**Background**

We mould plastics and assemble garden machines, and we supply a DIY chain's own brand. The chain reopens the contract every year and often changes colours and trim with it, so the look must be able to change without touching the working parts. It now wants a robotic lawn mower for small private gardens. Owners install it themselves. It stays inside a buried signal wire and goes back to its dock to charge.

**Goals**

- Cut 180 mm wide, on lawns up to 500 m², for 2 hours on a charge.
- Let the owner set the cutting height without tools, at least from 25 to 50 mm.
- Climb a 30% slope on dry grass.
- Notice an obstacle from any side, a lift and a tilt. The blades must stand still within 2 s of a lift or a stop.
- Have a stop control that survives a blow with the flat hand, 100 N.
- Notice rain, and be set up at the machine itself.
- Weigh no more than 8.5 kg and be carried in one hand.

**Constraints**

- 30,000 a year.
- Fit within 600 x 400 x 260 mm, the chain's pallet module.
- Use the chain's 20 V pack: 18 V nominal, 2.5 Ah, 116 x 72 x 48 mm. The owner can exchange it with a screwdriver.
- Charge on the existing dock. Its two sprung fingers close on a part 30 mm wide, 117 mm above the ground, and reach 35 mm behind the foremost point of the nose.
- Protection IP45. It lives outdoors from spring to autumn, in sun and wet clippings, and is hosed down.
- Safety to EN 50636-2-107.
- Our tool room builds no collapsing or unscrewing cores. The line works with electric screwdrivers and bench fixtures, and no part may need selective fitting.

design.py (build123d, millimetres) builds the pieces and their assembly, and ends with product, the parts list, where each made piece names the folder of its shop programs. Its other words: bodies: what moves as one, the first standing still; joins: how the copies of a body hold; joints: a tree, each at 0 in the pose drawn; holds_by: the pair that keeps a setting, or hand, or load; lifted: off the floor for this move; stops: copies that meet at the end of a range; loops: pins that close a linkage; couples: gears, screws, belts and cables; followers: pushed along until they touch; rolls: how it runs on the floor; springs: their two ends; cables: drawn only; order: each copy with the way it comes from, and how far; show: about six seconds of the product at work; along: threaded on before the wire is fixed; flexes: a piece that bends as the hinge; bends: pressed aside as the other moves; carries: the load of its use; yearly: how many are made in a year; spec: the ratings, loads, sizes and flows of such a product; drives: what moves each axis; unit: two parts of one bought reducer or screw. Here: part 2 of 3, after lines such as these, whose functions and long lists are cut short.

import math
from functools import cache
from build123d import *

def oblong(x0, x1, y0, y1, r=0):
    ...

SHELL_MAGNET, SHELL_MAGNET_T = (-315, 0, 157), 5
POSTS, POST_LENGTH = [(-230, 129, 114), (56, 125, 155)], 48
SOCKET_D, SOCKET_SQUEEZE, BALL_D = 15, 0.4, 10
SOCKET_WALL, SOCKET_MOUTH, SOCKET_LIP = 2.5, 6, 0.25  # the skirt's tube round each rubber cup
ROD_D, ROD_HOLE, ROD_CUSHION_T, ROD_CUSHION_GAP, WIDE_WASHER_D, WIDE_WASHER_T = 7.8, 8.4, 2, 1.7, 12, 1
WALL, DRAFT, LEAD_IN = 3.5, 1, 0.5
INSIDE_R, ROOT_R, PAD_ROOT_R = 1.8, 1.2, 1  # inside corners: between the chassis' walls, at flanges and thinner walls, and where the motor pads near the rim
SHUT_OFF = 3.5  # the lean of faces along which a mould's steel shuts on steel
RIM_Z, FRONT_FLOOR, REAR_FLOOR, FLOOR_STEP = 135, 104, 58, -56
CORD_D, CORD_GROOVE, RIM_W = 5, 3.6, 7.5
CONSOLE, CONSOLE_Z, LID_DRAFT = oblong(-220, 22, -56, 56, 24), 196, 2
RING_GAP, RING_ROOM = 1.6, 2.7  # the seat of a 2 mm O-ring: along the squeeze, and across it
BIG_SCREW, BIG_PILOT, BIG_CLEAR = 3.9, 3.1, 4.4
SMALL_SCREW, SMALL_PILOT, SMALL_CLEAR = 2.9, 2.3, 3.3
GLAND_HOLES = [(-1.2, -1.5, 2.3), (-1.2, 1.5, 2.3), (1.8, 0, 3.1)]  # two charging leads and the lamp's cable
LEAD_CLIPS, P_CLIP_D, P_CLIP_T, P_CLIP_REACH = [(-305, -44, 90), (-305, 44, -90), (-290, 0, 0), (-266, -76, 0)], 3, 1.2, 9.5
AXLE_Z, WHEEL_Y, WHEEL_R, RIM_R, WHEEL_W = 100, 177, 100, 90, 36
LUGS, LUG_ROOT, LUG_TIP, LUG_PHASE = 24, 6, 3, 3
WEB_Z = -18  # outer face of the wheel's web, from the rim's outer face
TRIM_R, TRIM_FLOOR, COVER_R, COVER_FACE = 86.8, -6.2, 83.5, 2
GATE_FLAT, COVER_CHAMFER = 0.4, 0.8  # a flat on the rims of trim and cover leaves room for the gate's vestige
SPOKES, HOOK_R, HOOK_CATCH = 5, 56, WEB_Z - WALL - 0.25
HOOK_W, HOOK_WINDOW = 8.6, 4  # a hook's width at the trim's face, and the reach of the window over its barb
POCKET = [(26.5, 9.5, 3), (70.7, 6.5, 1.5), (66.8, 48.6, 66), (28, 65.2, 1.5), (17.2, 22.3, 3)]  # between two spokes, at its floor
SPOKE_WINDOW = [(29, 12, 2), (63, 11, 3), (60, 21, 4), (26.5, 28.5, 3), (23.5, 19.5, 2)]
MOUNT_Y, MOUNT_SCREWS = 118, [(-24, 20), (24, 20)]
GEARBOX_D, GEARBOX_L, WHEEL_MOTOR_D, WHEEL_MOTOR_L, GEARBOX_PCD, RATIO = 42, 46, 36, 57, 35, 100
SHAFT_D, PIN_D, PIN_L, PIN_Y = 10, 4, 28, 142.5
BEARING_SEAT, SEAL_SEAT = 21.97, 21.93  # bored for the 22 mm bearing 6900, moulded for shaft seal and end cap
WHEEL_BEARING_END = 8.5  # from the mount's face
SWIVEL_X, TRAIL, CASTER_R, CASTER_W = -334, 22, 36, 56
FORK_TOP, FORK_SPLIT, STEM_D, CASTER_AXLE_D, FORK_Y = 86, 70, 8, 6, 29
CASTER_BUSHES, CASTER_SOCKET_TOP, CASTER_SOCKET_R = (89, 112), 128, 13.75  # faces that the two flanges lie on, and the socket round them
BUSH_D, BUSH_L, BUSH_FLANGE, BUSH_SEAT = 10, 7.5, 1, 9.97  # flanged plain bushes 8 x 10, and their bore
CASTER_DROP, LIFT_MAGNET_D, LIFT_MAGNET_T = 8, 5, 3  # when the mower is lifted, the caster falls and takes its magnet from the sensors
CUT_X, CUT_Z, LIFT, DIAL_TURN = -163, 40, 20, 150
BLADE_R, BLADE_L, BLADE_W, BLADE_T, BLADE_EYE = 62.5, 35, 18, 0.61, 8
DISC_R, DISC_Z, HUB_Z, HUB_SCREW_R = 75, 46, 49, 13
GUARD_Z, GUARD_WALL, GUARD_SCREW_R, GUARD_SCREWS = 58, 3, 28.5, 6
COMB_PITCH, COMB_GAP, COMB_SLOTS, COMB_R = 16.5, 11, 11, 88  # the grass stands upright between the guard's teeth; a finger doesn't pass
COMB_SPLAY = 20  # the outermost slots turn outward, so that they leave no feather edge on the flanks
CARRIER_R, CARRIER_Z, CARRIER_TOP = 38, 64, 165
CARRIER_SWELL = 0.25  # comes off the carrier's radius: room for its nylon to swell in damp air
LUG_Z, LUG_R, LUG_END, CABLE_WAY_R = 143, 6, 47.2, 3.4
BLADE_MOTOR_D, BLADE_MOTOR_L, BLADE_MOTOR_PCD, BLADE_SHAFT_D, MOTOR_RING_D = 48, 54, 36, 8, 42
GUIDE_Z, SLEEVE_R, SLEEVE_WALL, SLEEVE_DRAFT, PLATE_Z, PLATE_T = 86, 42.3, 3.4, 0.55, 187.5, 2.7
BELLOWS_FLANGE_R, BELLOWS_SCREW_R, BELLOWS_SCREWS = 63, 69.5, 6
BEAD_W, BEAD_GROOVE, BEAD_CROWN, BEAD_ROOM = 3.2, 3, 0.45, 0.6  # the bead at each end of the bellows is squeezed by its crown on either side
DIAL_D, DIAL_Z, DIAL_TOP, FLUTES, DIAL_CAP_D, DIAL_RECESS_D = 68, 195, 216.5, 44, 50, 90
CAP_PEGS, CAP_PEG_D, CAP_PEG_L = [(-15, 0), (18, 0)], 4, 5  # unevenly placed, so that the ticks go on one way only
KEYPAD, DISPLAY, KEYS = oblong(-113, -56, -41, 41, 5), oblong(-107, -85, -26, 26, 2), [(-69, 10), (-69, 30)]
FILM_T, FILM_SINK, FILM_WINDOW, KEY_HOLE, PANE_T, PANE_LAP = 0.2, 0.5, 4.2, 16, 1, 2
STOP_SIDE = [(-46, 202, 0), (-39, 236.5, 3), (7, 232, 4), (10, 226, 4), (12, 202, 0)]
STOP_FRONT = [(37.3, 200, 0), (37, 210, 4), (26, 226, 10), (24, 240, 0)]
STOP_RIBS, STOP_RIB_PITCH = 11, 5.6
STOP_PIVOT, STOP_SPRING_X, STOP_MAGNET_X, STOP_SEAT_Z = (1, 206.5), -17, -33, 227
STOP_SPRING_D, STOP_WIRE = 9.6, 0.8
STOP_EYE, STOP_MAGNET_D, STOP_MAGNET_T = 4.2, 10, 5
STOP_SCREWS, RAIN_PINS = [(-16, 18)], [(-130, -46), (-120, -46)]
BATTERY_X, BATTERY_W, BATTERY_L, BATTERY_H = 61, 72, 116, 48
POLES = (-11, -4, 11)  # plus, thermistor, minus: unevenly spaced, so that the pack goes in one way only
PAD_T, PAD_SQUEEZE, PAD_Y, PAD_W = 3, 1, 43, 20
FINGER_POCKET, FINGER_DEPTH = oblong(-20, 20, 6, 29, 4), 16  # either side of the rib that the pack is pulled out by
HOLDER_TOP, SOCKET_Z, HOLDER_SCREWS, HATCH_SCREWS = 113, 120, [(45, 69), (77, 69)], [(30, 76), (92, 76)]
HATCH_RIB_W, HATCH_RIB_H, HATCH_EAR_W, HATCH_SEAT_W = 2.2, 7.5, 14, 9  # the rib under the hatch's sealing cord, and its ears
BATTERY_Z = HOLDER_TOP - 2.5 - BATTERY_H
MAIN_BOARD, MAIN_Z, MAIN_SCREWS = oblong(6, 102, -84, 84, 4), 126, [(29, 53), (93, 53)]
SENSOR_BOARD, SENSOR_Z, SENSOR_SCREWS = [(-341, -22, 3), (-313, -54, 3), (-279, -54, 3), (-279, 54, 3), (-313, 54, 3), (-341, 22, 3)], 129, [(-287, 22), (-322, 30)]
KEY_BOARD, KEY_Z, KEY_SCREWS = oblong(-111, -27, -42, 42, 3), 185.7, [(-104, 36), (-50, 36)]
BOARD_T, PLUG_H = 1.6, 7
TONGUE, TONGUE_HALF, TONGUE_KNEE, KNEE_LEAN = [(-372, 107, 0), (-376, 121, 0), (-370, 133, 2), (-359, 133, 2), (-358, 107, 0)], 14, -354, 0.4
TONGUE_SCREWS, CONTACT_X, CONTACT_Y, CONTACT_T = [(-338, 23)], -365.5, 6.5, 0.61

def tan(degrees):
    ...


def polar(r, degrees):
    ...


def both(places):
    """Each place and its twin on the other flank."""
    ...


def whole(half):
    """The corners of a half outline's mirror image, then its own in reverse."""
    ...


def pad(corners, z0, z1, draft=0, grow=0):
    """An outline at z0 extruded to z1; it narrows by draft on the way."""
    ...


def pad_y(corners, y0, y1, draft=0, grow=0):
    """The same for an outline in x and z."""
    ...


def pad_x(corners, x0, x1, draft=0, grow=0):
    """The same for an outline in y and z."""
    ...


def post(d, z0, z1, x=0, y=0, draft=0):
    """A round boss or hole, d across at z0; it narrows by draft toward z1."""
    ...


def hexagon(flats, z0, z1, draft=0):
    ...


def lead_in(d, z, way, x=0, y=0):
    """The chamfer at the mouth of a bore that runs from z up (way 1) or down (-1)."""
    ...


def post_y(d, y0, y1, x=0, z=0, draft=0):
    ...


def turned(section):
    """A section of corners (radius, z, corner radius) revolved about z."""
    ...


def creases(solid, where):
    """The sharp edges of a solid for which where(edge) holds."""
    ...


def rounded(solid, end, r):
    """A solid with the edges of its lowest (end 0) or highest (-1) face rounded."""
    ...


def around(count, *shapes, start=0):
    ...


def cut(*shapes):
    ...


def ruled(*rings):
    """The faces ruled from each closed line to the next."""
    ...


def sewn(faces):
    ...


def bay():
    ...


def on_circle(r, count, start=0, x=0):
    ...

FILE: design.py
def make_battery_hatch():
    under, cord_line = REAR_FLOOR - CORD_GROOVE - 2.5, 3.5 + CORD_D / 2
    with BuildPart() as hatch_cover:
        add(pad(bay(), REAR_FLOOR, under, 2, 11))
        # a rib all round keeps the long sides pressed on the cord between the screws
        add(pad(bay(), under, under - HATCH_RIB_H, DRAFT, cord_line + HATCH_RIB_W / 2))
        cut(pad(bay(), under, under - HATCH_RIB_H, -DRAFT, cord_line - HATCH_RIB_W / 2))
        for x, y in both(HATCH_SCREWS):
            # each ear has a cheek on either side of its screw's head, as deep as the hatch
            ear, seat, side = HATCH_EAR_W / 2, HATCH_SEAT_W / 2, math.copysign(1, y)
            add(pad(oblong(x - ear, x + ear, *sorted((side * (BATTERY_L / 2 + cord_line - 1), y + side * 5)), 1), REAR_FLOOR, under, 2))
            cut(pad(oblong(x - seat, x + seat, *sorted((y - side * (seat + 1), y + side * 10)), 3), REAR_FLOOR - WALL, under, -2))
            cut(post(BIG_CLEAR, REAR_FLOOR, REAR_FLOOR - WALL, x, y))
        low = REAR_FLOOR - CORD_GROOVE
        cut(pad(bay(), low, REAR_FLOOR, -0.6, 3.5 + CORD_D).cut(pad(bay(), low, REAR_FLOOR, 0.6, 3.5)), pad(bay(), low, REAR_FLOOR, -2, 1))
        # ribs that press on the battery's pad
        add([pad(oblong(BATTERY_X - 28, BATTERY_X + 28, y - 0.9, y + 0.9), low, BATTERY_Z - PAD_T + PAD_SQUEEZE, DRAFT) for y in (-PAD_Y - 5, 5 - PAD_Y, PAD_Y - 5, PAD_Y + 5)])
    return hatch_cover.part


def make_battery():
    with BuildPart() as pack:
        add(pad(oblong(-BATTERY_W / 2, BATTERY_W / 2, -BATTERY_L / 2, BATTERY_L / 2, 6), 0, BATTERY_H))
        chamfer(pack.edges().group_by(Axis.Z)[-1] + pack.edges().group_by(Axis.Z)[0], 2)
        with Locations(*((0, y, BATTERY_H) for y in POLES)):
            Box(7.2, 0.8, 22, mode=Mode.SUBTRACT)
        cut(*around(2, pad(FINGER_POCKET, 0, FINGER_DEPTH)))
    return pack.part


def make_battery_pad():
    with BuildPart() as foam:
        add(pad(oblong(-30, 30, -PAD_W / 2, PAD_W / 2), 0, PAD_T))
    return foam.part


def make_battery_socket():
    """Blade connector: plus, thermistor, minus. Its flange lies on z = 0."""
    with BuildPart() as socket:
        add([pad(oblong(-7, 7, -27, 27, 2), 0, 2), pad(oblong(-7, 7, -16, 16, 1), -8.5, 0)])
        with Locations(*((0, y, -13) for y in POLES)):
            Box(6.3, 0.8, 10)
        cut(*(post(SMALL_CLEAR, 0, 2, 0, y) for y in (-22, 22)))
    return socket.part


def board(corners, screws):
    with BuildPart() as laminate:
        add(pad(corners, 0, BOARD_T))
        with Locations(*both(screws)):
            Hole(1.6, 2 * BOARD_T)
    return laminate.part


def make_main_board():
    return board(MAIN_BOARD, MAIN_SCREWS)


def make_sensor_board():
    return board(SENSOR_BOARD, SENSOR_SCREWS)


def make_key_board():
    return board(KEY_BOARD, KEY_SCREWS)


def tongue_form(depth=0):
    (chin, foot, _), (nose, crease, _), (_, top, _), _, (heel, _, _) = TONGUE
    side = [(chin - 0.8, foot - 2 * depth, 0), (chin, top, 2), TONGUE[3], (heel, foot - 2 * depth, 0)] if depth else TONGUE
    return pad_y(side, -20, 20, grow=-depth) & pad(oblong(nose - 5, heel + 5, -TONGUE_HALF, TONGUE_HALF), foot - depth, top + 1, 0.6, -depth)


def make_charging_tongue():
    foot, sole, knee = TONGUE[0][1], FRONT_FLOOR - WALL, TONGUE_KNEE
    side = [(-365, foot), (knee - KNEE_LEAN, foot), (knee, sole), (-325, sole), (-325, FRONT_FLOOR), (knee + 3.2, FRONT_FLOOR), (knee + 3, foot + 3), (-365, foot + 3)]
    with BuildPart() as tongue:
        add(tongue_form())
        # the cranked bracket reaches under the tub's nose, either side of the caster's socket
        add(pad_y(side, -35, 35) & pad(whole([(-359.8, 28.5, 3), (-332, 28.5, 3), (-332, 17.5, 1), (-342, 17.5, 4), (-349.5, 7, 3)]), sole, foot + 4, DRAFT))
        cut(tongue_form(2.2))
        add([post(6, foot, TONGUE[2][1] - 1.5, CONTACT_X, s * CONTACT_Y, -0.55) for s in (-1, 1)])
        cut(*(post(SMALL_PILOT, foot + 7.5, end, CONTACT_X, s * CONTACT_Y, draft) for s in (-1, 1) for end, draft in ((foot, 0), (foot + 22, DRAFT))))
        cut(*(post(BIG_CLEAR, sole, FRONT_FLOOR, x, y) for x, y in both(TONGUE_SCREWS)))
    return tongue.part


CONTACT_W, CONTACT_H, CONTACT_BEND, CONTACT_TOE, CONTACT_LEG = 10, 22, 0.6, -4, 7.8


def make_charging_contact():
    """The foot's underside lies on z = 0 with the screw at the origin; the leg rises along the tongue's flank."""
    t, r, leg = CONTACT_T, CONTACT_BEND, CONTACT_LEG
    with BuildPart() as contact:
        add(pad_x([(CONTACT_TOE, 0), (leg + t, 0, r + t), (leg + t, CONTACT_H), (leg, CONTACT_H), (leg, t, r), (CONTACT_TOE, t)], -CONTACT_W / 2, CONTACT_W / 2))
        Hole(SMALL_CLEAR / 2, 2 * t)
    return contact.part


def make_ring_terminal():
    with BuildPart() as terminal:
        Cylinder(2.8, 0.7, align=(Align.CENTER, Align.CENTER, Align.MIN))
        add([pad(oblong(0, 7, -1.7, 1.7), 0, 0.7), pad(oblong(6, 12, -1.7, 1.7), 0, 3)])
        Hole(1.6, 2)
    return terminal.part


# ================================================================ swing rods
# Each rod stands through its spring and the floor of its cup, and is screwed from below against a rubber cushion; it rocks in that floor
POST_SPRING, SPRING_BORE, SPRING_WIRE, SPRING_PRELOAD = 24, 8.4, 2, 1.5
ROD_FOOT = -POST_SPRING - WALL - ROD_CUSHION_GAP
PROTECTOR_D, PROTECTOR_WALL = 15, 1.5  # stretched over the spring


def rod_cores():
    """The screw's hole from the foot, and the hollow from the head."""
    return [post(BIG_PILOT, ROD_FOOT, ROD_FOOT + 13).fuse(post(BIG_PILOT, ROD_FOOT + 13, -4, draft=0.55)), post(3.4, POST_LENGTH - POST_SPRING + BALL_D / 2, -1.5, draft=0.55)]


def make_swing_rod():
    """The collar's underside, which lies on the spring, is at z = 0."""
    ball = POST_LENGTH - POST_SPRING
    with BuildPart() as rod:
        add(turned([(0, ROD_FOOT), (ROD_D / 2 - LEAD_IN, ROD_FOOT), (ROD_D / 2, ROD_FOOT + LEAD_IN), (ROD_D / 2, 0), (7.5, 0), (7.5, 2.2), (4, 2.5, 1), (3.2, ball), (0, ball)]))
        with Locations((0, 0, ball)):
            Sphere(BALL_D / 2, rotation=(0, 0, 7))
        cut(*rod_cores())
    return rod.part


def tube(bore, outside, length):
    with BuildPart() as sleeve:
        with BuildSketch():
            Circle(outside / 2)
            Circle(bore / 2, mode=Mode.SUBTRACT)
        extrude(amount=length)
    return sleeve.part


def make_rod_spring():
    return tube(SPRING_BORE, SPRING_BORE + 2 * SPRING_WIRE, POST_SPRING)


def make_spring_protector():
    return tube(PROTECTOR_D - 2 * PROTECTOR_WALL, PROTECTOR_D, POST_SPRING)


def make_ball_socket():
    """Rubber cup round the ball's centre, squeezed into the skirt behind a lip; it lets go of the ball when the shell is pulled off for cleaning."""
    with BuildPart() as socket:
        r, mouth = SOCKET_D / 2 + SOCKET_SQUEEZE, -SOCKET_MOUTH
        add(turned([(5.8, mouth), (r - 0.6, mouth), (r - 0.6, mouth + 1.3), (r, mouth + 1.3), (r, 7, 1.2), (0, 7), (0, 0), (4.3, 0), (4.3, -3)]))
        Sphere(BALL_D / 2 + 0.03, rotation=(0, 0, 7), mode=Mode.SUBTRACT)
    return socket.part


# ================================================================ drive wheels: z points outward along the axle
def lug_row(width):
    """Rim and lugs of one half of the tread, from the parting at z = 0 up to width."""
    tooth = pad([(RIM_R - 2, -LUG_ROOT / 2 - 0.3), (WHEEL_R, -LUG_TIP / 2, 0.6), (WHEEL_R, LUG_TIP / 2, 0.6), (RIM_R - 2, LUG_ROOT / 2 + 0.3)], 0, width, 0.6)
    tooth = tooth.cut(pad_y([(WHEEL_R + 1, width - 4), (WHEEL_R + 1, width + 1), (WHEEL_R - 4, width + 1)], -5, 5))
    return post(2 * RIM_R, 0, width, draft=0.6).fuse(*around(LUGS, tooth))


def make_wheel():
    parting, back = WEB_Z - WALL, -WHEEL_W - 1
    with BuildPart() as wheel:
        add(lug_row(-parting).translate((0, 0, parting)))
        add(lug_row(WHEEL_W + parting).mirror(Plane.XY).rotate(Axis.Z, 180 / LUGS).translate((0, 0, parting)))
        cut(post(2 * TRIM_R + 0.1, WEB_Z, 0, draft=-0.6), post(2 * TRIM_R + 0.1, parting, -WHEEL_W, draft=-0.6))
        # inner face: hub with the cross pin's slot, ring and spokes
        add([post(17, parting, back, draft=0.6), pad(oblong(-16, 16, -5.5, 5.5), parting, back, 0.6), pad(oblong(-1.1, 1.1, -16, 16), parting, back, 0.6)])
        add([post(d + 2 * wall, parting, end, draft=0.6).cut(post(d, parting, end, draft=-0.6)) for d, wall, end in ((PIN_L + 1, 3.2, back), (99.6, 2.2, -32))])
        add(around(10, pad(oblong(16, TRIM_R + 1.5, -1.1, 1.1), parting, -33, 0.6), start=18))
        reach, half, seat = PIN_L / 2 + 0.3, PIN_D / 2 + 0.1, PIN_Y - WHEEL_Y + PIN_D / 2
        cut(post(SHAFT_D + 0.2, WEB_Z, back), lead_in(SHAFT_D + 0.2, back, 1), pad(oblong(-reach, reach, -half, half, 0.5), seat, back))
        cut(*(pad(oblong(*sorted((s * 8.2, s * reach)), -half, half, 0.5), WEB_Z, seat + 3, 0.6) for s in (-1, 1)))
        # outer face: ledges for the trim, windows for its hooks
        add(around(10, pad(oblong(TRIM_R - 9, TRIM_R + 1.5, -1, 1), WEB_Z, TRIM_FLOOR - 2, 0.6), start=18))
        cut(*around(SPOKES, pad(oblong(HOOK_R - 2.4, HOOK_R + 1.1, -4, 4), parting, WEB_Z)))
    return wheel.part


def gate_flat(r, parting):
    flat = r - GATE_FLAT
    return pad_y([(flat, parting - 1), (flat, parting), (flat - 0.1, COVER_FACE), (r + 1, COVER_FACE), (r + 1, parting - 1)], -15, 15)


def hook_taper():
    """A hook and the window over its barb narrow together."""
    return pad(oblong(HOOK_R - 5, HOOK_R + HOOK_WINDOW, -HOOK_W / 2, HOOK_W / 2), TRIM_FLOOR, HOOK_CATCH - 4, SHUT_OFF)


def hook_windows():
    return around(SPOKES, hook_taper() & pad(oblong(HOOK_R + 0.85, HOOK_R + 10, -HOOK_W, HOOK_W), HOOK_CATCH, TRIM_FLOOR))


def make_wheel_trim():
    """Silver dish behind the cover: its rim is the ring, its floor shows in the windows."""
    under, catch = TRIM_FLOOR - 2, HOOK_CATCH
    with BuildPart() as trim:
        add(turned([(13, under), (TRIM_R, under), (TRIM_R - 0.15, 0, 0.6), (COVER_R + 0.3, 0, 0.6), (COVER_R + 0.15, TRIM_FLOOR, 1), (13, TRIM_FLOOR)]))
        cut(*hook_windows(), gate_flat(TRIM_R, under))
        hook = pad_y([(HOOK_R - 3, under + 1), (HOOK_R - 3, under), (HOOK_R - 1.2, under, 1), (HOOK_R - 0.8, catch - 3), (HOOK_R + 0.4, catch - 3), (HOOK_R + 1.8, catch - 0.5), (HOOK_R + 1.8, catch),
                      (HOOK_R + 1, catch), (HOOK_R + 0.85, under), (HOOK_R, under + 1)], -5, 5)
        add(around(SPOKES, hook & hook_taper()))
    return trim.part


def make_wheel_cover():
    floor, parting = TRIM_FLOOR + 2, TRIM_FLOOR + COVER_CHAMFER
    with BuildPart() as cover:
        add(turned([(0, TRIM_FLOOR), (COVER_R - COVER_CHAMFER, TRIM_FLOOR), (COVER_R, parting), (COVER_R - 0.2, 0.3, 1), (77, 0.8), (76, 0.2), (74, 0.9), (25, COVER_FACE, 200), (0, COVER_FACE)]))
        cut(*around(SPOKES, rounded(pad(POCKET, floor, COVER_FACE + 1, -25), 0, 1)), gate_flat(COVER_R, parting))
        room = turned([(0, TRIM_FLOOR - 1), (COVER_R - 2.4, TRIM_FLOOR - 1), (COVER_R - 2.6, -1.6, ROOT_R), (74, -1.5), (25, COVER_FACE - 2), (0, COVER_FACE - 2)])
        room = room.cut(*around(SPOKES, pad(POCKET, TRIM_FLOOR - 2, COVER_FACE, -25, 0.3)))
        cut(room.fillet(ROOT_R, creases(room, lambda e: e.center().Z > floor)))
        cut(*around(SPOKES, pad(SPOKE_WINDOW, TRIM_FLOOR, floor + 0.5, -20, 0.2)))
    return cover.part


def make_motor_mount(seat=BEARING_SEAT):
    """The face that lies on the tub and on the gearbox is at z = 0."""
    (a, b), nose = MOUNT_SCREWS[1], 17.5
    with BuildPart() as mount:
        add([pad(oblong(-a - 5.5, a + 5.5, -b - 6, b + 6, 6), 0, 3.5, 2), post(27.2, 3.5, nose, draft=0.6)])
        add(around(4, pad_y([(12.5, 3), (25, 3), (25, 4.5), (12.5, 14)], -2, 2) & pad(oblong(10, 26, -1.2, 1.2), 3, 15, DRAFT)))
        cut(post(22.2, 2.2, 0, draft=-2), post(seat, 2.2, WHEEL_BEARING_END), post(19, 10, WHEEL_BEARING_END, draft=-3), post(SEAL_SEAT, 10, nose), lead_in(SEAL_SEAT, nose, -1))
        with Locations(*both(MOUNT_SCREWS), *on_circle(GEARBOX_PCD / 2, 4, 45)):
            Hole(BIG_CLEAR / 2, 8)
    return mount.part


def make_gearmotor():
    """Planetary gearbox and brushless motor; the flange is at z = 0. Gears and windings are not drawn"""
    end = -GEARBOX_L - WHEEL_MOTOR_L
    with BuildPart() as case:
        add(turned([(SHAFT_D / 2 + 0.03, 2), (10.95, 2), (10.95, 0), (GEARBOX_D / 2, 0, 0.5), (GEARBOX_D / 2, -GEARBOX_L, 0.5), (WHEEL_MOTOR_D / 2, -GEARBOX_L), (WHEEL_MOTOR_D / 2, end, 2), (0, end),
                    (0, end + 9.95), (10.05, end + 9.95), (10.05, -GEARBOX_L - 5.95), (2.03, -GEARBOX_L - 5.95), (2.03, -18.05), (15.05, -18.05), (15.05, -11.95), (SHAFT_D / 2 + 0.03, -11.95)]))
        cut(*(post(4, 0, -8, x, y) for x, y in on_circle(GEARBOX_PCD / 2, 4, 45)))
    return case.part


def make_gearmotor_rotor():
    with BuildPart() as rotor:
        add([post(20, -GEARBOX_L - WHEEL_MOTOR_L + 10, -GEARBOX_L - 6), post(4, -GEARBOX_L - 6, -18.5)])
    return rotor.part


def make_gearmotor_shaft():
    shoulder = WHEEL_Y + WEB_Z - MOUNT_Y - 0.2
    with BuildPart() as shaft:
        add(turned([(0, -18), (15, -18), (15, -12), (SHAFT_D / 2, -12), (SHAFT_D / 2, shoulder - 0.6), (4.4, shoulder), (4, shoulder), (4, shoulder + 12.4), (3.4, shoulder + 13), (0, shoulder + 13)]))
        with Locations((0, 0, PIN_Y - MOUNT_Y)):
            Cylinder(PIN_D / 2, SHAFT_D + 2, rotation=(0, 90, 0), mode=Mode.SUBTRACT)
    return shaft.part


# ================================================================ caster: the swivel is the z axis, the wheel trails toward +x
FORK_SEAT, FORK_ROOF, AXLE_HOLE = FORK_TOP - 13, FORK_TOP - 9, CASTER_AXLE_D + 0.2
FORK_SIDE = [(-10.3, FORK_ROOF + WALL, 3), (-11, FORK_SPLIT, 0), (TRAIL - 7, CASTER_R - 8, 6), (TRAIL + 8, CASTER_R - 8, 7), (TRAIL + 9, FORK_SPLIT, 0), (TRAIL + 1, FORK_ROOF + WALL, 4)]


def fork_tunnel(x0, x1):
    half = [(FORK_Y + 0.5, CASTER_R - 12, 0), (FORK_Y - 0.1, FORK_ROOF, 5.5)]
    return pad_x([*half, *((-y, z, r) for y, z, r in half[::-1])], x0, x1)

def make_caster_fork():
    top, outside = FORK_ROOF + WALL, FORK_Y + 4
    front = [(outside - 0.5, CASTER_R - 12, 0), (outside, FORK_SPLIT, 0), (outside - 0.2, top, 9)]
    with BuildPart() as fork:
        add(pad_y(FORK_SIDE, -40, 40) & pad_x([*front, *((-y, z, r) for y, z, r in front[::-1])], -20, 40))
        cut(fork_tunnel(-20, 40))
        add([post(15, FORK_ROOF + 2, end, draft=DRAFT) for end in (FORK_TOP, FORK_SEAT - 2.5)])
        cut(lead_in(STEM_D, FORK_TOP, -1), post(STEM_D - 0.1, FORK_SEAT + 7.5, FORK_TOP, draft=-0.6))
        cut(post(STEM_D - 0.1, FORK_SEAT + 7.5, FORK_SEAT), post_y(AXLE_HOLE, -40, 40, TRAIL, CASTER_R))
    return fork.part


STEM_FOOT, STEM_COLLAR, STEM_COLLAR_R, STEM_PLAY = FORK_SEAT - FORK_TOP + 0.5, CASTER_BUSHES[0] - BUSH_FLANGE - FORK_TOP, 6, 0.08
STEM_GROOVE = CASTER_BUSHES[1] + BUSH_FLANGE + CASTER_DROP - FORK_TOP
STEM_TIP, STEM_GROOVE_W = STEM_GROOVE + 4, 0.9
STEM_POCKET = [(LIFT_MAGNET_D / 2 + 0.05, STEM_TIP), (LIFT_MAGNET_D / 2 + 0.05, STEM_TIP - LIFT_MAGNET_T), (0, STEM_TIP - LIFT_MAGNET_T)]


def make_caster_stem():
    """The collar's underside is at z = 0. It turns and slides in its bushes; the groove takes a circlip DIN 471, the tip the lift magnet."""
    r, run, neck, groove = STEM_D / 2, (STEM_D - STEM_PLAY) / 2, EXTERNAL_CIRCLIP_GROOVE / 2, STEM_GROOVE
    with BuildPart() as stem:
        add(turned([(0, STEM_FOOT), (r - 0.6, STEM_FOOT), (r, STEM_FOOT + 0.6), (r, 0), (STEM_COLLAR_R, 0), (STEM_COLLAR_R, STEM_COLLAR), (run, STEM_COLLAR), (run, groove), (neck, groove),
                    (neck, groove + STEM_GROOVE_W), (run, groove + STEM_GROOVE_W), (run, STEM_TIP - 0.6), (run - 0.6, STEM_TIP), *STEM_POCKET]))
    return stem.part


def make_caster_half():
    """One of the wheel's two shells; they are welded at z = 0."""
    h = CASTER_W / 2
    with BuildPart() as half:
        add(turned([(3.5, 0), (CASTER_R, 0), (CASTER_R - 1.5, h - 1, 13), (9, h - 1), (8, h + 0.9), (3.1, h + 0.9), (3.1, h - 6.5)]))
        cut(turned([(6.1, 0), (CASTER_R - 3, 0), (CASTER_R - 4.4, h - 4, 10), (6.4, h - 4, 1)]))
        # a tongue on one side of the rim meets a rebate on the other
        add(turned([(CASTER_R - 3, 0), (CASTER_R - 1.6, 0), (CASTER_R - 1.7, -1.5), (CASTER_R - 2.9, -1.5)]) & pad(oblong(-40, 40, 0.2, 40), -2, 1))
        cut(turned(oblong(CASTER_R - 3.5, CASTER_R - 1.5, 0, 1.6)) & pad(oblong(-40, 40, -40, 0), -1, 2))
        add(around(6, pad(oblong(5, CASTER_R - 5, -0.8, 0.8), h - 3, 2, 0.6) & turned([(0, 0), (CASTER_R - 1.5, 0), (CASTER_R - 3, h - 2.5, 11.5), (0, h - 2.5)])))
    return half.part


AXLE_GRIP, AXLE_GROOVE, AXLE_GROOVE_W = 2 * FORK_Y + 7.6, 5, 0.8  # for a clip DIN 6799
CASTER_AXLE = [(0, -AXLE_GRIP - 3), (CASTER_AXLE_D / 2 - 0.5, -AXLE_GRIP - 3), (CASTER_AXLE_D / 2, -AXLE_GRIP - 2.5), (CASTER_AXLE_D / 2, 0), (5, 0), (5, 2, 0.6), (0, 2)]


def make_caster_axle():
    """The head's underside is at z = 0."""
    with BuildPart() as axle:
        add(turned(CASTER_AXLE))
        cut(turned(oblong(AXLE_GROOVE / 2, CASTER_AXLE_D, -AXLE_GRIP - AXLE_GROOVE_W, -AXLE_GRIP)))
    return axle.part


# ================================================================ cutting unit: its axis is the z axis
def lug(r, x0, x1):
    """A U-shaped bar, open upward."""
    return pad_x([(-r, LUG_Z - r, r - 0.1), (r, LUG_Z - r, r - 0.1), (r + 0.27, CARRIER_TOP, 0), (-r - 0.27, CARRIER_TOP, 0)], x0, x1)


def make_carrier():
    floor, r = CARRIER_Z + WALL, CARRIER_R - CARRIER_SWELL
    with BuildPart() as carrier:
        add(post(2 * r, CARRIER_TOP, CARRIER_Z))
        chamfer(carrier.edges().sort_by(Axis.Z)[0], LEAD_IN)
        # flats keep the mould's seams off the lands
        cut(*(pad(oblong(*sorted((s * (r - 0.1), s * (r + 1))), -5, 5), CARRIER_Z, top) for s, top in ((-1, CARRIER_TOP), (1, LUG_Z - LUG_R - 2))))
        # the lug rides on the sleeve's helix, keys the carrier and carries the motor's cable
        add(lug(LUG_R - 0.02, CARRIER_R - 2, LUG_END + 1) & pad(whole([(0, 10), (LUG_END - 0.2, 10), (LUG_END, 0)]), CARRIER_TOP, LUG_Z - 8, DRAFT))
        fillet(creases(carrier.part, lambda e: r - 1 < e.center().X < r and LUG_Z - LUG_R - 0.5 < e.center().Z < CARRIER_TOP - 1), ROOT_R)
        cut(rounded(post(2 * CARRIER_R - 5, CARRIER_TOP, floor, draft=0.55), 0, ROOT_R), lug(CABLE_WAY_R, CARRIER_R - 6, LUG_END + 1))
        add([post(7.6, floor, floor + 10, x, y, DRAFT) for x, y in on_circle(GUARD_SCREW_R, GUARD_SCREWS, 30)])
        add(turned([(10.3, CARRIER_Z), (10.4, CARRIER_Z - 4), (12.1, CARRIER_Z - 4), (12.2, CARRIER_Z)]))  # labyrinth round the hub
        cut(turned(oblong(MOTOR_RING_D / 2 - 0.1, MOTOR_RING_D / 2 - 0.1 + RING_ROOM, floor - RING_GAP, floor)))
        cut(post(16.2, CARRIER_Z, floor), *(post(4.4, CARRIER_Z, floor, x, y) for x, y in on_circle(BLADE_MOTOR_PCD / 2, 4, 45)))
        cut(*(post(BIG_PILOT, floor, end, x, y, draft) for x, y in on_circle(GUARD_SCREW_R, GUARD_SCREWS, 30) for end, draft in ((CARRIER_Z, -DRAFT), (CARRIER_Z + 11, 0))))
    return carrier.part


def ramp_z(angle):
    """Height of the sleeve's helix."""
    lead_angle = math.atan(LIFT / math.radians(DIAL_TURN) / SLEEVE_R)
    return LUG_Z - LUG_R / math.cos(lead_angle) + angle * LIFT / DIAL_TURN


HORN_HALF = 7


def over_ramp():
    """The room above the helix, on either side of the horn. The horn drives the sleeve, and its flanks are the stops."""
    reach = DIAL_TURN + 22
    root = ramp_z(-reach) - 1
    flank = {s: LUG_R + 0.1 - (LUG_Z + s * LIFT - root) * tan(SHUT_OFF) for s in (-1, 1)}
    horn = [tuple(Vector(r, s * flank[s]).rotate(Axis.Z, s * DIAL_TURN))[:2] for s, r in ((1, 24), (1, 70), (-1, 70), (-1, 24))]
    steps = [-reach + 2 * reach * k / 9 for k in range(10)]
    lines = [[Edge.make_spline([Vector(*polar(r, a + (b - a) * k / 4), top or ramp_z(a + (b - a) * k / 4)) for k in range(5)]) for a, b in zip(steps, steps[1:])] for r, top in ((39, 0), (49, 0), (49, 195), (33, 195))]
    ends = [Face(Wire.make_polygon([line[k] @ t for line in lines])) for k, t in ((0, 0), (-1, 1))]
    return sewn(ruled(*lines, lines[0]) + ends).cut(pad(horn, root, 200, SHUT_OFF)).solids()


def make_height_sleeve():
    foot, outside = FRONT_FLOOR + WALL, SLEEVE_R + SLEEVE_WALL
    with BuildPart() as sleeve:
        add([post(2 * outside, foot, PLATE_Z + PLATE_T, draft=SLEEVE_DRAFT), post(2 * outside + 10, foot, foot + 2.5, draft=DRAFT)])
        cut(post(2 * SLEEVE_R, foot, PLATE_Z + PLATE_T, draft=SLEEVE_DRAFT), post(2 * (SLEEVE_R + ROOT_R), foot, foot + ROOT_R + 0.2, draft=45))
        cut(*over_ramp())
        shoulder, tip = PLATE_Z - 0.3, PLATE_Z + PLATE_T
        cut(*(pad_x([(s * HORN_HALF, shoulder), (s * (HORN_HALF - 0.05), tip - 1), (s * (HORN_HALF - 2), tip + 1), (s * 30, tip + 1), (s * 30, shoulder)], -60, 0) for s in (-1, 1)))
    return sleeve.part


STEM_STEP, STEM_KEY, STEM_TOP, STEM_FLATS = 195, 198.5, 209, 11
DIAL_BORE, DIAL_RING_D, DIAL_FLOAT = 17.2, 14, 0.8


def dial_key(play=0):
    return hexagon(STEM_FLATS + play, STEM_KEY, STEM_TOP, 0.6)


def make_height_plate():
    """Ribbed plate under the dial: it lies on the guide's rim, centred by its pilot, and drives the sleeve by the horn."""
    top, r, pilot, deep = PLATE_Z + PLATE_T, SLEEVE_R + 6.3, CARRIER_R + 0.7, 2.2
    with BuildPart() as plate:
        add([post(2 * r, PLATE_Z, top, draft=DRAFT), post(DIAL_BORE - 0.2, top, STEM_STEP, draft=DRAFT), post(DIAL_RING_D + 0.3, STEM_STEP, STEM_KEY), dial_key()])
        add(turned([(pilot, PLATE_Z), (pilot - 0.02, PLATE_Z - 0.6), (pilot - 1.5, PLATE_Z - deep), (pilot - 2.6, PLATE_Z - deep), (pilot - 2.7, PLATE_Z)]))
        add(around(8, pad(oblong(7, pilot - 2, -0.9, 0.9), PLATE_Z, PLATE_Z - deep + 0.2, DRAFT), start=22.5))
        cut(turned([(0, PLATE_Z), (5.4, PLATE_Z), (5.2, STEM_STEP - 2.5), (4, STEM_STEP - 1), (3.9, STEM_KEY - 2.5), (0, STEM_KEY - 2.5)]))
        cut(post(BIG_PILOT, STEM_TOP - 4.2, STEM_TOP, draft=-1.5), post(BIG_PILOT, STEM_TOP - 4.2, STEM_KEY - 0.6))
        cut(pad(oblong(-SLEEVE_R - 3.1, -SLEEVE_R + 1.7, -HORN_HALF - 0.3, HORN_HALF + 0.3), PLATE_Z, top))
    return plate.part


BELLOWS_T, BELLOWS_LIP, BELLOWS_R, BELLOWS_NECK_R, FOLD_DEPTH, FOLD_PITCH = 0.9, 1.5, 43, 33, 10, 11.8  # 40 Shore A: soft enough for the head's weight to draw it out
BELLOWS_FOLDS = [(BELLOWS_R + FOLD_DEPTH * (k % 2), CARRIER_Z + 1 + FOLD_PITCH * k / 2) for k in range(7)]


def make_bellows():
    foot, head, zigzag = CARRIER_Z - BELLOWS_LIP, FRONT_FLOOR - BELLOWS_LIP, BELLOWS_FOLDS
    thick = BELLOWS_T * math.hypot(FOLD_DEPTH, FOLD_PITCH / 2) / (FOLD_PITCH / 2)

    def bead(r, z):
        return [(r, z - BEAD_GROOVE - BEAD_CROWN, 1.4), (r + BEAD_W, z - BEAD_GROOVE - BEAD_CROWN, 1.4)]

    def crown(r, z):
        return [(r + BEAD_W, z), (r + BEAD_W - 0.9, z + BEAD_CROWN, 1), (r + 0.9, z + BEAD_CROWN, 1), (r, z)]

    with BuildPart() as bellows:
        add(turned([*bead(BELLOWS_NECK_R, CARRIER_Z), (BELLOWS_NECK_R + BEAD_W, foot), (BELLOWS_R + thick, foot), *((r + thick, z) for r, z in zigzag), (BELLOWS_R + thick, head),
                    (BELLOWS_FLANGE_R - BEAD_W, head), *bead(BELLOWS_FLANGE_R - BEAD_W, FRONT_FLOOR), *crown(BELLOWS_FLANGE_R - BEAD_W, FRONT_FLOOR),
                    (BELLOWS_R, FRONT_FLOOR), *zigzag[::-1], (BELLOWS_R, CARRIER_Z), *crown(BELLOWS_NECK_R, CARRIER_Z)]))
    return bellows.part


RING_H = BEAD_GROOVE + 3


def make_bellows_ring():
    """A channel whose ribs lie on the tub at z = 0; its groove holds the bellows' upper bead."""
    floor, lip = -BEAD_GROOVE, -BELLOWS_LIP - 0.1
    inner, outer, rim = BELLOWS_FLANGE_R - BEAD_W - BEAD_ROOM, BELLOWS_FLANGE_R + BEAD_ROOM, BELLOWS_SCREW_R + 5.5
    with BuildPart() as clamp:
        add(turned([(inner - 2, lip), (inner - 1.9, -RING_H), (rim - 0.15, -RING_H), (rim, 0), (rim - 2.2, 0), (rim - 2.3, floor), (outer + 2.6, floor), (outer + 2.5, 0), (outer + 0.1, 0),
                    (outer, floor), (inner, floor), (inner - 0.1, lip)]))
        add([post(8.4, floor, 0, x, y, DRAFT) for x, y in on_circle(BELLOWS_SCREW_R, BELLOWS_SCREWS, 30)])
        cut(*(post(BIG_CLEAR, 0, -RING_H, x, y, -DRAFT) for x, y in on_circle(BELLOWS_SCREW_R, BELLOWS_SCREWS, 30)))
    return clamp.part


GUARD_RIM, GUARD_TOP = CUT_Z - 4, GUARD_Z + GUARD_WALL
GUARD_OUTSIDE = [(99.5, GUARD_RIM), (99.45, GUARD_RIM + 2.5), (97.7, 51.8, 13), (80, GUARD_TOP, 15)]


def make_guard():
    """Closed on the flanks; front and rear are a comb, open to 12 mm above the blades, so that grass comes in upright and clippings leave."""
    inner, outer, lip = BELLOWS_NECK_R - BEAD_ROOM, BELLOWS_NECK_R + BEAD_W + BEAD_ROOM, CARRIER_Z - BELLOWS_LIP - 0.1
    with BuildPart() as guard:
        add(turned([(23, GUARD_Z), (77.5, GUARD_Z, 12), (93.9, 49, 9), (96.1, GUARD_RIM), *GUARD_OUTSIDE, (23, GUARD_TOP)]))
        rows = [(k - (COMB_SLOTS - 1) / 2) * COMB_PITCH for k in range(COMB_SLOTS)]
        slot, turns = pad(oblong(0, 50, -COMB_GAP / 2, COMB_GAP / 2, 2), GUARD_RIM - 1, GUARD_TOP, DRAFT), [-COMB_SPLAY, *[0] * (COMB_SLOTS - 2), COMB_SPLAY]
        cut(*around(2, *(slot.rotate(Axis.Z, turn).translate((math.sqrt(COMB_R**2 - y**2), y, 0)) for y, turn in zip(rows, turns))))
        # the groove of the bellows' lower bead: its inner wall bears on the carrier
        add([turned([(inner - 2.1, GUARD_TOP), (inner, GUARD_TOP), (inner - 0.1, CARRIER_Z), (inner - 2, CARRIER_Z)]), turned([(outer, GUARD_TOP), (outer + 2, GUARD_TOP), (outer + 1.9, lip), (outer + 0.1, lip)])])
        add([post(7.4, GUARD_TOP, CARRIER_Z, x, y, DRAFT) for x, y in on_circle(GUARD_SCREW_R, GUARD_SCREWS, 30)])
        cut(*(post(BIG_CLEAR, GUARD_Z, CARRIER_Z, x, y, -DRAFT) for x, y in on_circle(GUARD_SCREW_R, GUARD_SCREWS, 30)))
    return guard.part


def make_blade_motor():
    """The flange is at z = 0, the shaft points down."""
    r, h = BLADE_MOTOR_D / 2, BLADE_MOTOR_L
    with BuildPart() as case:
        add(turned([(4.03, -2), (8, -2), (8, 0), (r, 0, 1), (r, h, 3), (0, h), (0, h - 9.95), (13.05, h - 9.95), (13.05, 11.95), (4.03, 11.95)]))
        cut(*(post(4, 0, 8, x, y) for x, y in on_circle(BLADE_MOTOR_PCD / 2, 4, 45)))
    return case.part


SHAFT_END, SHAFT_THREAD_L = DISC_Z + 1 - CARRIER_Z - WALL, 12


def make_blade_rotor():
    """The shaft has a collar that the hub is drawn against, a tapped end, and a closed flat for the set screw."""
    collar = HUB_Z + HUB_TOP - CARRIER_Z - WALL
    with BuildPart() as rotor:
        add([post(26, 12, BLADE_MOTOR_L - 10), post(BLADE_SHAFT_D, SHAFT_END, 12), post(12, collar, collar + 1.5)])
        cut(pad(oblong(-6, -3.2, -5, 5), SHAFT_END + 2.5, SHAFT_END + 9.5), post(4, SHAFT_END, SHAFT_END + SHAFT_THREAD_L))
    return rotor.part


HUB_R, HUB_FLANGE, HUB_NECK_R, HUB_TOP, HUB_SPIGOT_R, HUB_SPIGOT, HUB_EDGE = 18.5, 8, 9.5, 14.5, 7, 3, 0.5


def make_hub():
    """The face that the disc lies on is at z = 0."""
    with BuildPart() as hub:
        add(turned([(BLADE_SHAFT_D / 2, -HUB_SPIGOT), (HUB_SPIGOT_R, -HUB_SPIGOT), (HUB_SPIGOT_R, 0, 0.2), (HUB_R, 0), (HUB_R, HUB_FLANGE), (HUB_NECK_R, HUB_FLANGE, 0.2),
                    (HUB_NECK_R, HUB_TOP), (BLADE_SHAFT_D / 2, HUB_TOP)]))
        rims = hub.edges().filter_by(GeomType.CIRCLE).group_by(Axis.Z)
        chamfer([rims[0].sort_by(SortBy.RADIUS)[-1], *rims[-1]], HUB_EDGE)
        cut(*(post(4, 0, HUB_FLANGE, x, y) for x, y in on_circle(HUB_SCREW_R, 3)))
        with Locations((-HUB_R / 2 - 1, 0, HUB_FLANGE / 2)):
            Cylinder(2, HUB_R, rotation=(0, 90, 0), mode=Mode.SUBTRACT)
    return hub.part


# Heat-set inserts M4, 6.3 over the knurl, in holes of 5.7. They go in from above, so that a blade pulls their flange onto the boss
DISC_RIM, INSERT_HOLE, INSERT_L, INSERT_ENTRY, INSERT_FLANGE_D, INSERT_FLANGE_T = CUT_Z + 1, 5.7, 8, 1.5, 8, 1.2


def make_disc():
    with BuildPart() as disc:
        add(turned([(HUB_SPIGOT_R + 0.1, DISC_Z), (25, DISC_Z, 20), (50, DISC_RIM, 20), (DISC_R - 0.1, DISC_RIM, 1.5), (DISC_R, DISC_RIM + 6), (DISC_R - 2.4, DISC_RIM + 6), (DISC_R - 2.5, DISC_RIM + 3),
                    (50.3, DISC_RIM + 3, 17), (25.3, HUB_Z, 23), (HUB_SPIGOT_R + 0.1, HUB_Z)]))
        add([post(12.4, DISC_RIM + 2, DISC_RIM + INSERT_L, x, y, DRAFT) for x, y in on_circle(BLADE_R, 3)])
        add(around(3, pad(oblong(34, BLADE_R - 4, -1, 1), DISC_RIM + 2.9, HUB_Z - 0.5, DRAFT).cut(turned([(20, DISC_RIM), (50, DISC_RIM), (50, DISC_RIM + 1.5), (20, DISC_Z + 2.5)]))))
        cut(*(post(INSERT_HOLE, DISC_RIM, DISC_RIM + INSERT_L, x, y) for x, y in on_circle(BLADE_R, 3)))
        cut(*(post(4.4, DISC_Z, HUB_Z, x, y) for x, y in on_circle(HUB_SCREW_R, 3)))
    return disc.part


BLADE_BEVEL, BLADE_HOLE, SHOULDER_D, SHOULDER_L = 14, 5.8, 5.6, 1.1
BLADE = oblong(-BLADE_EYE, BLADE_L - BLADE_EYE, -BLADE_W / 2, BLADE_W / 2, 1)
BLADE_SCREW_D, BLADE_SCREW_L, BLADE_SCREW_TOP, BLADE_SCREW_KEY, BLADE_SCREW_SOCKET = 4, 10, SHOULDER_L + 2.6, 3, 2
RUN_OUT = 0.7  # of the thread, under the shoulder
BLADE_SCREW_HEAD = [(SHOULDER_D / 2, 0), (SHOULDER_D / 2, SHOULDER_L), (4.5, SHOULDER_L), (4.5, BLADE_SCREW_TOP, 1.2), (0, BLADE_SCREW_TOP)]


def make_blade():
    """Its eye is the origin; both long edges are ground."""
    half, land = BLADE_W / 2, BLADE_T / tan(BLADE_BEVEL)
    with BuildPart() as blade:
        add(pad_x([(-half, 0), (half, 0), (half - land, BLADE_T), (land - half, BLADE_T)], -BLADE_L, BLADE_L))
        add(pad(BLADE, 0, BLADE_T), mode=Mode.INTERSECT)
        Hole(BLADE_HOLE / 2, 2)
    return blade.part


def make_blade_screw():
    """M4 x 10 shoulder screw; the shoulder's seat is at z = 0 and the thread points to -z."""
    r, tip = BLADE_SCREW_D / 2, -BLADE_SCREW_L
    with BuildPart() as pivot:
        add(turned([(0, tip), (r, tip), (r, 0), *BLADE_SCREW_HEAD]))
        with BuildSketch(Plane.XY.offset(BLADE_SCREW_TOP)):
            RegularPolygon(BLADE_SCREW_KEY / 2, 6, major_radius=False)
        extrude(amount=-BLADE_SCREW_SOCKET, mode=Mode.SUBTRACT)
    return pivot.part


# ================================================================ controls
def make_dial():
    r, seat = DIAL_D / 2, DIAL_TOP - 1.2
    with BuildPart() as dial:
        add(turned([(0, DIAL_Z), (r + 0.8, DIAL_Z), (r, DIAL_TOP - 0.6, 2), (DIAL_CAP_D / 2 + 0.2, DIAL_TOP), (DIAL_CAP_D / 2 + 0.1, seat), (0, seat)]))
        cut(*around(FLUTES, post(2.6, DIAL_Z - 1, DIAL_TOP + 1, 0, 0, -0.6).translate((0, 0, -DIAL_Z)).rotate(Axis.Y, -2).translate((r + 1.1, 0, DIAL_Z)), start=180 / FLUTES))
        cut(turned([(8.3, DIAL_Z), (r - 2.2, DIAL_Z), (r - 2.9, seat - 2.2, 1), (8.5, seat - 2.2, 1)]), post(DIAL_BORE, DIAL_Z, STEM_KEY))
        cut(dial_key(0.2), post(BIG_CLEAR, STEM_TOP, STEM_TOP + 3), post(9.4, STEM_TOP + 2.5, DIAL_TOP, draft=-DRAFT))
        # sockets of the cap's pegs, and a notch to pry it out
        add([post(CAP_PEG_D + 3.6, seat - 1, seat - CAP_PEG_L - 0.5, x, y, DRAFT) for x, y in CAP_PEGS])
        cut(*(post(CAP_PEG_D - 0.1, seat - CAP_PEG_L - 0.5, seat, x, y) for x, y in CAP_PEGS), pad(oblong(DIAL_CAP_D / 2 - 3, DIAL_CAP_D / 2 + 1.5, -2.5, 2.5), seat - 0.7, DIAL_TOP + 1, -DRAFT))
    return dial.part


def make_dial_cap():
    """Covers the dial's screw; a tick for each 5 mm of cutting height, the longer the higher."""
    with BuildPart() as cap:
        add(post(DIAL_CAP_D, 0, 1.6))
        peg = turned([(0.9, 0), (1, -CAP_PEG_L), (CAP_PEG_D / 2 - 0.3, -CAP_PEG_L), (CAP_PEG_D / 2, 0.8 - CAP_PEG_L), (CAP_PEG_D / 2, 0)])
        add([peg.translate((x, y, 0)) for x, y in CAP_PEGS])
        ticks = 2 * LIFT // 5 + 1
        cut(*(pad(oblong(19 - k, 22, -0.6, 0.6), 1.3, 1.7).rotate(Axis.Z, 2 * DIAL_TURN * k / (ticks - 1) - DIAL_TURN) for k in range(ticks)))
    return cap.part


def make_keypad():
    with BuildPart() as film:
        add(pad(KEYPAD, 0, FILM_T))
        cut(pad(DISPLAY, 0, FILM_T, grow=FILM_WINDOW))
    return film.part


def make_display_pane():
    with BuildPart() as pane:
        add(pad(DISPLAY, 0, PANE_T, grow=PANE_LAP))
    return pane.part


def stop_form(depth=0):
    side = [(x, z, max(r, depth + 1.4)) if r else (x, z - 3 * depth, 0) for x, z, r in STOP_SIDE]
    front = [(y, z - 3 * depth if z < 205 else z, r) for y, z, r in STOP_FRONT]
    return pad_y(side, -45, 45, grow=-depth) & pad_x([*front, *((-y, z, r) for y, z, r in front[::-1])], -60, 30, grow=-depth)


def make_stop_button():
    (front, foot, _), (x, z) = STOP_SIDE[0], STOP_PIVOT
    with BuildPart() as button:
        add(stop_form())
        fillet([e for e in button.edges() if abs(e.center().Y) > 20 and e.center().Z > foot + 1 and e.bounding_box().size.X < 30 or e.center().Z > 230 and abs(e.center().Y) > 20], 2)
        room = stop_form(2.6)
        cut(room.fillet(ROOT_R, creases(room, lambda e: e.center().Z > foot)))
        groove = post(3.6, -1, 36).rotate(Axis.Y, 9.3)
        cut(*(groove.translate((front - 0.45, (k - STOP_RIBS / 2) * STOP_RIB_PITCH, foot)) for k in range(STOP_RIBS + 1)))
        # the spring's seat and the magnet's post
        add(Compound([post(12, STOP_SEAT_Z, 240, STOP_SPRING_X, 0, -DRAFT), post(STOP_MAGNET_D + 3.4, foot, 240, STOP_MAGNET_X, 0, -0.6)]) & stop_form(1.3))
        add(post(7.6, STOP_SEAT_Z, STOP_SEAT_Z - 4, STOP_SPRING_X, 0, 3))
        cut(post(4.6, STOP_SEAT_Z - 4, STOP_SEAT_Z + 4, STOP_SPRING_X, 0, DRAFT), post(STOP_MAGNET_D + 0.15, foot, foot + STOP_MAGNET_T, STOP_MAGNET_X))
        cut(post(STOP_MAGNET_D - 1, foot + STOP_MAGNET_T, STOP_SEAT_Z + 5, STOP_MAGNET_X, 0, 0.6))
        cut(post_y(STOP_EYE, -45, 45, x, z))
    return button.part


STOP_BASE, STOP_BASE_Z = oblong(STOP_SIDE[0][0] - 6, STOP_SIDE[-1][0] + 3, -42, 42, 6), CONSOLE_Z + 2.5


def make_stop_base():
    (rear, foot, _), (x, z) = STOP_SIDE[-1], STOP_PIVOT
    with BuildPart() as base:
        add(pad(STOP_BASE, CONSOLE_Z, STOP_BASE_Z, DRAFT))
        chamfer(base.edges().group_by(Axis.Z)[-1], 1.2)
        add([pad(oblong(x - 4.5, x + 4.5, *sorted((s * 30, s * 33.6)), 1), STOP_BASE_Z, z + 3.8, 0.6) for s in (-1, 1)])
        add([pad(oblong(rear - 2.6, rear + 0.2, -25, 25), STOP_BASE_Z, foot, DRAFT), post(7.6, STOP_BASE_Z, STOP_BASE_Z + 4, STOP_SPRING_X, 0, 3)])
        cut(post_y(STOP_EYE, -45, 45, x, z), post(3.6, CONSOLE_Z, STOP_BASE_Z + 2, STOP_SPRING_X, 0, DRAFT), *(post(SMALL_CLEAR, CONSOLE_Z, STOP_BASE_Z, *p) for p in both(STOP_SCREWS)))
    return base.part


STOP_AXLE_D, STOP_GRIP, STOP_GROOVE, STOP_GROOVE_W = 4, 74.8, 3.2, 0.7  # for a clip DIN 6799
STOP_AXLE = [(0, -STOP_GRIP - 2.2), (STOP_AXLE_D / 2 - 0.4, -STOP_GRIP - 2.2), (STOP_AXLE_D / 2, -STOP_GRIP - 1.8), (STOP_AXLE_D / 2, 0), (3, 0), (3, 1.2, 0.4), (0, 1.2)]


def make_stop_axle():
    """The head's underside is at z = 0."""
    with BuildPart() as axle:
        add(turned(STOP_AXLE))
        cut(turned(oblong(STOP_GROOVE / 2, STOP_AXLE_D, -STOP_GRIP - STOP_GROOVE_W, -STOP_GRIP)))
    return axle.part


def make_stop_spring():
    return tube(STOP_SPRING_D - 2 * STOP_WIRE, STOP_SPRING_D, STOP_SEAT_Z - STOP_BASE_Z)


RAIN_ELECTRODE = [(0, -12), (1.1, -12), (1.5, -11.5), (1.5, 0), (2.6, 0), (2.6, 2, 1), (0, 2)]


def make_rain_electrode():
    """The head's underside is at z = 0."""
    with BuildPart() as pin:
        add(turned(RAIN_ELECTRODE))
    return pin.part


# ================================================================ standard parts
def screw(d, length, head_d, head_h, crown, key=0):
    """The origin is under the head. Tapping screws end in a point and have a cross recess; the others a hexagon socket."""
    tip = (0.4 * d, 0.12 * d) if key else (0.1 * d, 0.8 * d)
    with BuildPart() as part:
        add(turned([(0, -length), (tip[0], -length), (d / 2, tip[1] - length), (d / 2, 0), (head_d / 2, 0), (head_d / 2, head_h, crown), (0, head_h)]))
        with BuildSketch(Plane.XY.offset(head_h)):
            if key:
                RegularPolygon(key / 2, 6, major_radius=False)
            else:
                Rectangle(d, 0.22 * d)
                Rectangle(0.22 * d, d)
        extrude(amount=-0.6 * head_h, mode=Mode.SUBTRACT)
    return part.part


def make_flanged_screw():
    with BuildPart() as part:
        add([screw(4, 10, 7.2, 2.2, 1.4, 2.5), post(9.4, 0, 0.8)])
    return part.part


def make_set_screw():
    with BuildPart() as part:
        add(turned([(0, -10), (1.5, -10), (2, -9.5), (2, 0), (0, 0)]))
        with BuildSketch():
            RegularPolygon(1, 6, major_radius=False)
        extrude(amount=-2.5, mode=Mode.SUBTRACT)
    return part.part


def make_insert():
    """Its plain entry takes the run-out of the blade screw's thread. The knurl, which melts 0.3 into the plastic, is not drawn"""
    with BuildPart() as insert:
        add([post(INSERT_HOLE, 0, -INSERT_L), post(INSERT_FLANGE_D, -INSERT_L, -INSERT_L - INSERT_FLANGE_T)])
        cut(post(4, 0, -INSERT_L - INSERT_FLANGE_T), post(4.2, 0, -INSERT_ENTRY))
    return insert.part


def make_bush():
    """Plain bush 8 x 10 x 7.5; its flange lies on z = 0."""
    r, end = BUSH_D / 2, BUSH_FLANGE - BUSH_L
    with BuildPart() as bush:
        add(turned([(STEM_D / 2, end), (r - 0.45, end), (r, end + 0.8), (r, 0), (7.5, 0), (7.5, BUSH_FLANGE, 0.2), (STEM_D / 2 + 0.3, BUSH_FLANGE), (STEM_D / 2, BUSH_FLANGE - 0.3)]))
    return bush.part


P_CLIP_H = 2 * P_CLIP_T + 0.2


def make_p_clip():
    """Its lower leg lies on z = 0; the lead runs along y through the loop over the origin."""
    r, bend, end = (P_CLIP_D + P_CLIP_T) / 2, 1 + P_CLIP_T / 2, P_CLIP_REACH + 5
    loop, upper = r + P_CLIP_T / 2, P_CLIP_H - P_CLIP_T / 2
    fall = math.degrees(math.asin((loop - upper - bend) / (r + bend)))
    knee = polar(r + bend, fall)[0]
    with BuildPart() as clip:
        with BuildLine(Plane.XZ) as path:
            Line((end, P_CLIP_T / 2), (0, P_CLIP_T / 2))
            CenterArc((0, loop), r, -90, -270 - fall)
            CenterArc((knee, upper + bend), bend, 180 - fall, 90 + fall)
            Line((knee, upper), (end, upper))
        with BuildSketch(Plane((end, 0, P_CLIP_T / 2), x_dir=(0, 1, 0), z_dir=(-1, 0, 0))):
            Rectangle(10, P_CLIP_T)
        sweep(path=path.line)
        cut(post(BIG_CLEAR, -1, P_CLIP_H + 1, P_CLIP_REACH))
        fillet(clip.edges().filter_by(Axis.Z).group_by(Axis.X)[-1], 4)
    return clip.part


def make_lock_nut():
    with BuildPart() as nut:
        with BuildSketch():
            RegularPolygon(6.5, 6, major_radius=False)
        extrude(amount=6.8)
        add(turned([(0, 6.8), (6.1, 6.8), (6.1, 9.2, 1), (0, 9.2)]))
        cut(post(8, 0, 9.2))
    return nut.part


def solid_round(d, length, edge=0.2):
    with BuildPart() as part:
        Cylinder(d / 2, length, align=(Align.CENTER, Align.CENTER, Align.MIN))
        chamfer(part.edges().filter_by(GeomType.CIRCLE), edge)
    return part.part


def e_clip(groove, outside, thickness):
    with BuildPart() as clip:
        add(tube(groove, outside, thickness))
        cut(pad([(0, -0.4 * groove), (outside, -0.6 * groove), (outside, 0.6 * groove), (0, 0.4 * groove)], 0, thickness))
    return clip.part


def o_ring(bore, section):
    with BuildPart() as seal:
        Torus((bore + section) / 2, section / 2)
    return seal.part


def make_shaft_seal():
    """Rotary shaft seal 10 x 22 x 7 with a dust lip; the air side is at z = 0. Drawn without its press allowance"""
    with BuildPart() as seal:
        add(turned([(10.6, 0), (11, 0.7), (11, 6.3), (10.6, 7), (9.5, 7), (9.3, 2), (7.1, 2), (7.5, 5.6), (7.1, 6.6), (6.6, 6.6), (5, 5), (6.4, 2), (6.4, 1.3), (5, 0.7), (5, 0.3), (6.5, 0)]))
    return seal.part


def make_end_cap():
    with BuildPart() as cap:
        add(turned([(0, 4), (11, 4), (11, 0.5), (10.5, 0), (9.5, 0), (9.5, 2.5), (0, 2.5)]))
    return cap.part


def make_gland():
    """Cable gland M12 x 1.5 with its sealing ring and a three-hole insert; its thread points to -z."""
    with BuildPart() as gland:
        add([turned([(0, -8), (6, -8), (6, 5.5), (8.4, 5.5), (8.4, 16), (8, 17.1), (6, 22), (0, 22)]), hexagon(15, 0, 3.5)])
        cut(*(post(d, -8, 22, x, y) for x, y, d in GLAND_HOLES))
    return gland.part


def make_vent():
    """Membrane vent M12 x 1.5 with its sealing ring; its thread points to -z."""
    with BuildPart() as vent:
        add([post(12, -8, 0), hexagon(16, 0, 3), turned([(0, 3), (7.8, 3), (7.8, 6, 1.5), (0, 6)])])
        cut(post(7, -8, 2))
    return vent.part


def make_panel_nut():
    with BuildPart() as nut:
        add(hexagon(17, 0, 5))
        cut(post(12, 0, 5))
    return nut.part


def make_ring_magnet():
    with BuildPart() as magnet:
        add(tube(5, 20, SHELL_MAGNET_T))
        fillet(magnet.edges().filter_by(GeomType.CIRCLE), 0.2)
    return magnet.part


# Circlip DIN 471
EXTERNAL_CIRCLIP_T = 0.8  # ring thickness
EXTERNAL_CIRCLIP_LUG = 3.2  # height of the lugs, across the ring
EXTERNAL_CIRCLIP_B = 1.5  # ring's width opposite the gap
EXTERNAL_CIRCLIP_HOLE = 1.2  # plier holes
EXTERNAL_CIRCLIP_WIDE = 2.4  # width of a lug, along the ring
EXTERNAL_CIRCLIP_GROOVE = 7.6  # groove diameter
EXTERNAL_CIRCLIP_GAP = 1.8  # gap between the lugs, fitted

def make_external_circlip_ring():
    inner = EXTERNAL_CIRCLIP_GROOVE / 2  # it sits on the groove's floor
    across = EXTERNAL_CIRCLIP_GAP / 2 + EXTERNAL_CIRCLIP_WIDE / 2  # from the middle to a plier hole
    with BuildPart() as ring:
        with BuildSketch() as flat:
            with Locations((0, 0.2 * EXTERNAL_CIRCLIP_B)):
                Circle(inner + 0.8 * EXTERNAL_CIRCLIP_B)  # off centre: the ring thins towards its lugs
            with Locations((-across, -0.6 * inner), (across, -0.6 * inner)):
                Rectangle(EXTERNAL_CIRCLIP_WIDE, inner + EXTERNAL_CIRCLIP_LUG, align=(Align.CENTER, Align.MAX))
            Circle(inner + EXTERNAL_CIRCLIP_LUG, mode=Mode.INTERSECT)
            Circle(inner, mode=Mode.SUBTRACT)
            Rectangle(EXTERNAL_CIRCLIP_GAP, inner + 2 * EXTERNAL_CIRCLIP_LUG, align=(Align.CENTER, Align.MAX), mode=Mode.SUBTRACT)
            fillet(flat.vertices(), 0.15 * EXTERNAL_CIRCLIP_B)
            down = math.sqrt((inner + EXTERNAL_CIRCLIP_LUG - EXTERNAL_CIRCLIP_HOLE) ** 2 - across**2)
            with Locations((-across, -down), (across, -down)):
                Circle(EXTERNAL_CIRCLIP_HOLE / 2, mode=Mode.SUBTRACT)  # for the pliers
        extrude(amount=EXTERNAL_CIRCLIP_T)
    return ring.part


# ================================================================ assembly
def down(x, y, z):
    """Upside down: a screw that goes in from below."""
    return Location((x, y, z), (180, 0, 0))


def outward(y, turn=0):
    """On the left and on the right end of the axle, z pointing outward."""
    left = Location((0, -y, AXLE_Z), (90, 0, 0)) * Rot(0, 0, turn)
    return [left, Rot(0, 0, 180) * left]


WHEEL_TURN = 90 - LUG_PHASE
CASTER_X, MOTOR_Z, ROD_Z = SWIVEL_X + TRAIL, CARRIER_Z + WALL, POST_SPRING
BLADES = on_circle(BLADE_R, 3, 0, CUT_X)
CONTACT_Z, LEAD_Z = TONGUE[0][1] - CONTACT_T, FRONT_FLOOR - P_CLIP_T - P_CLIP_D / 2
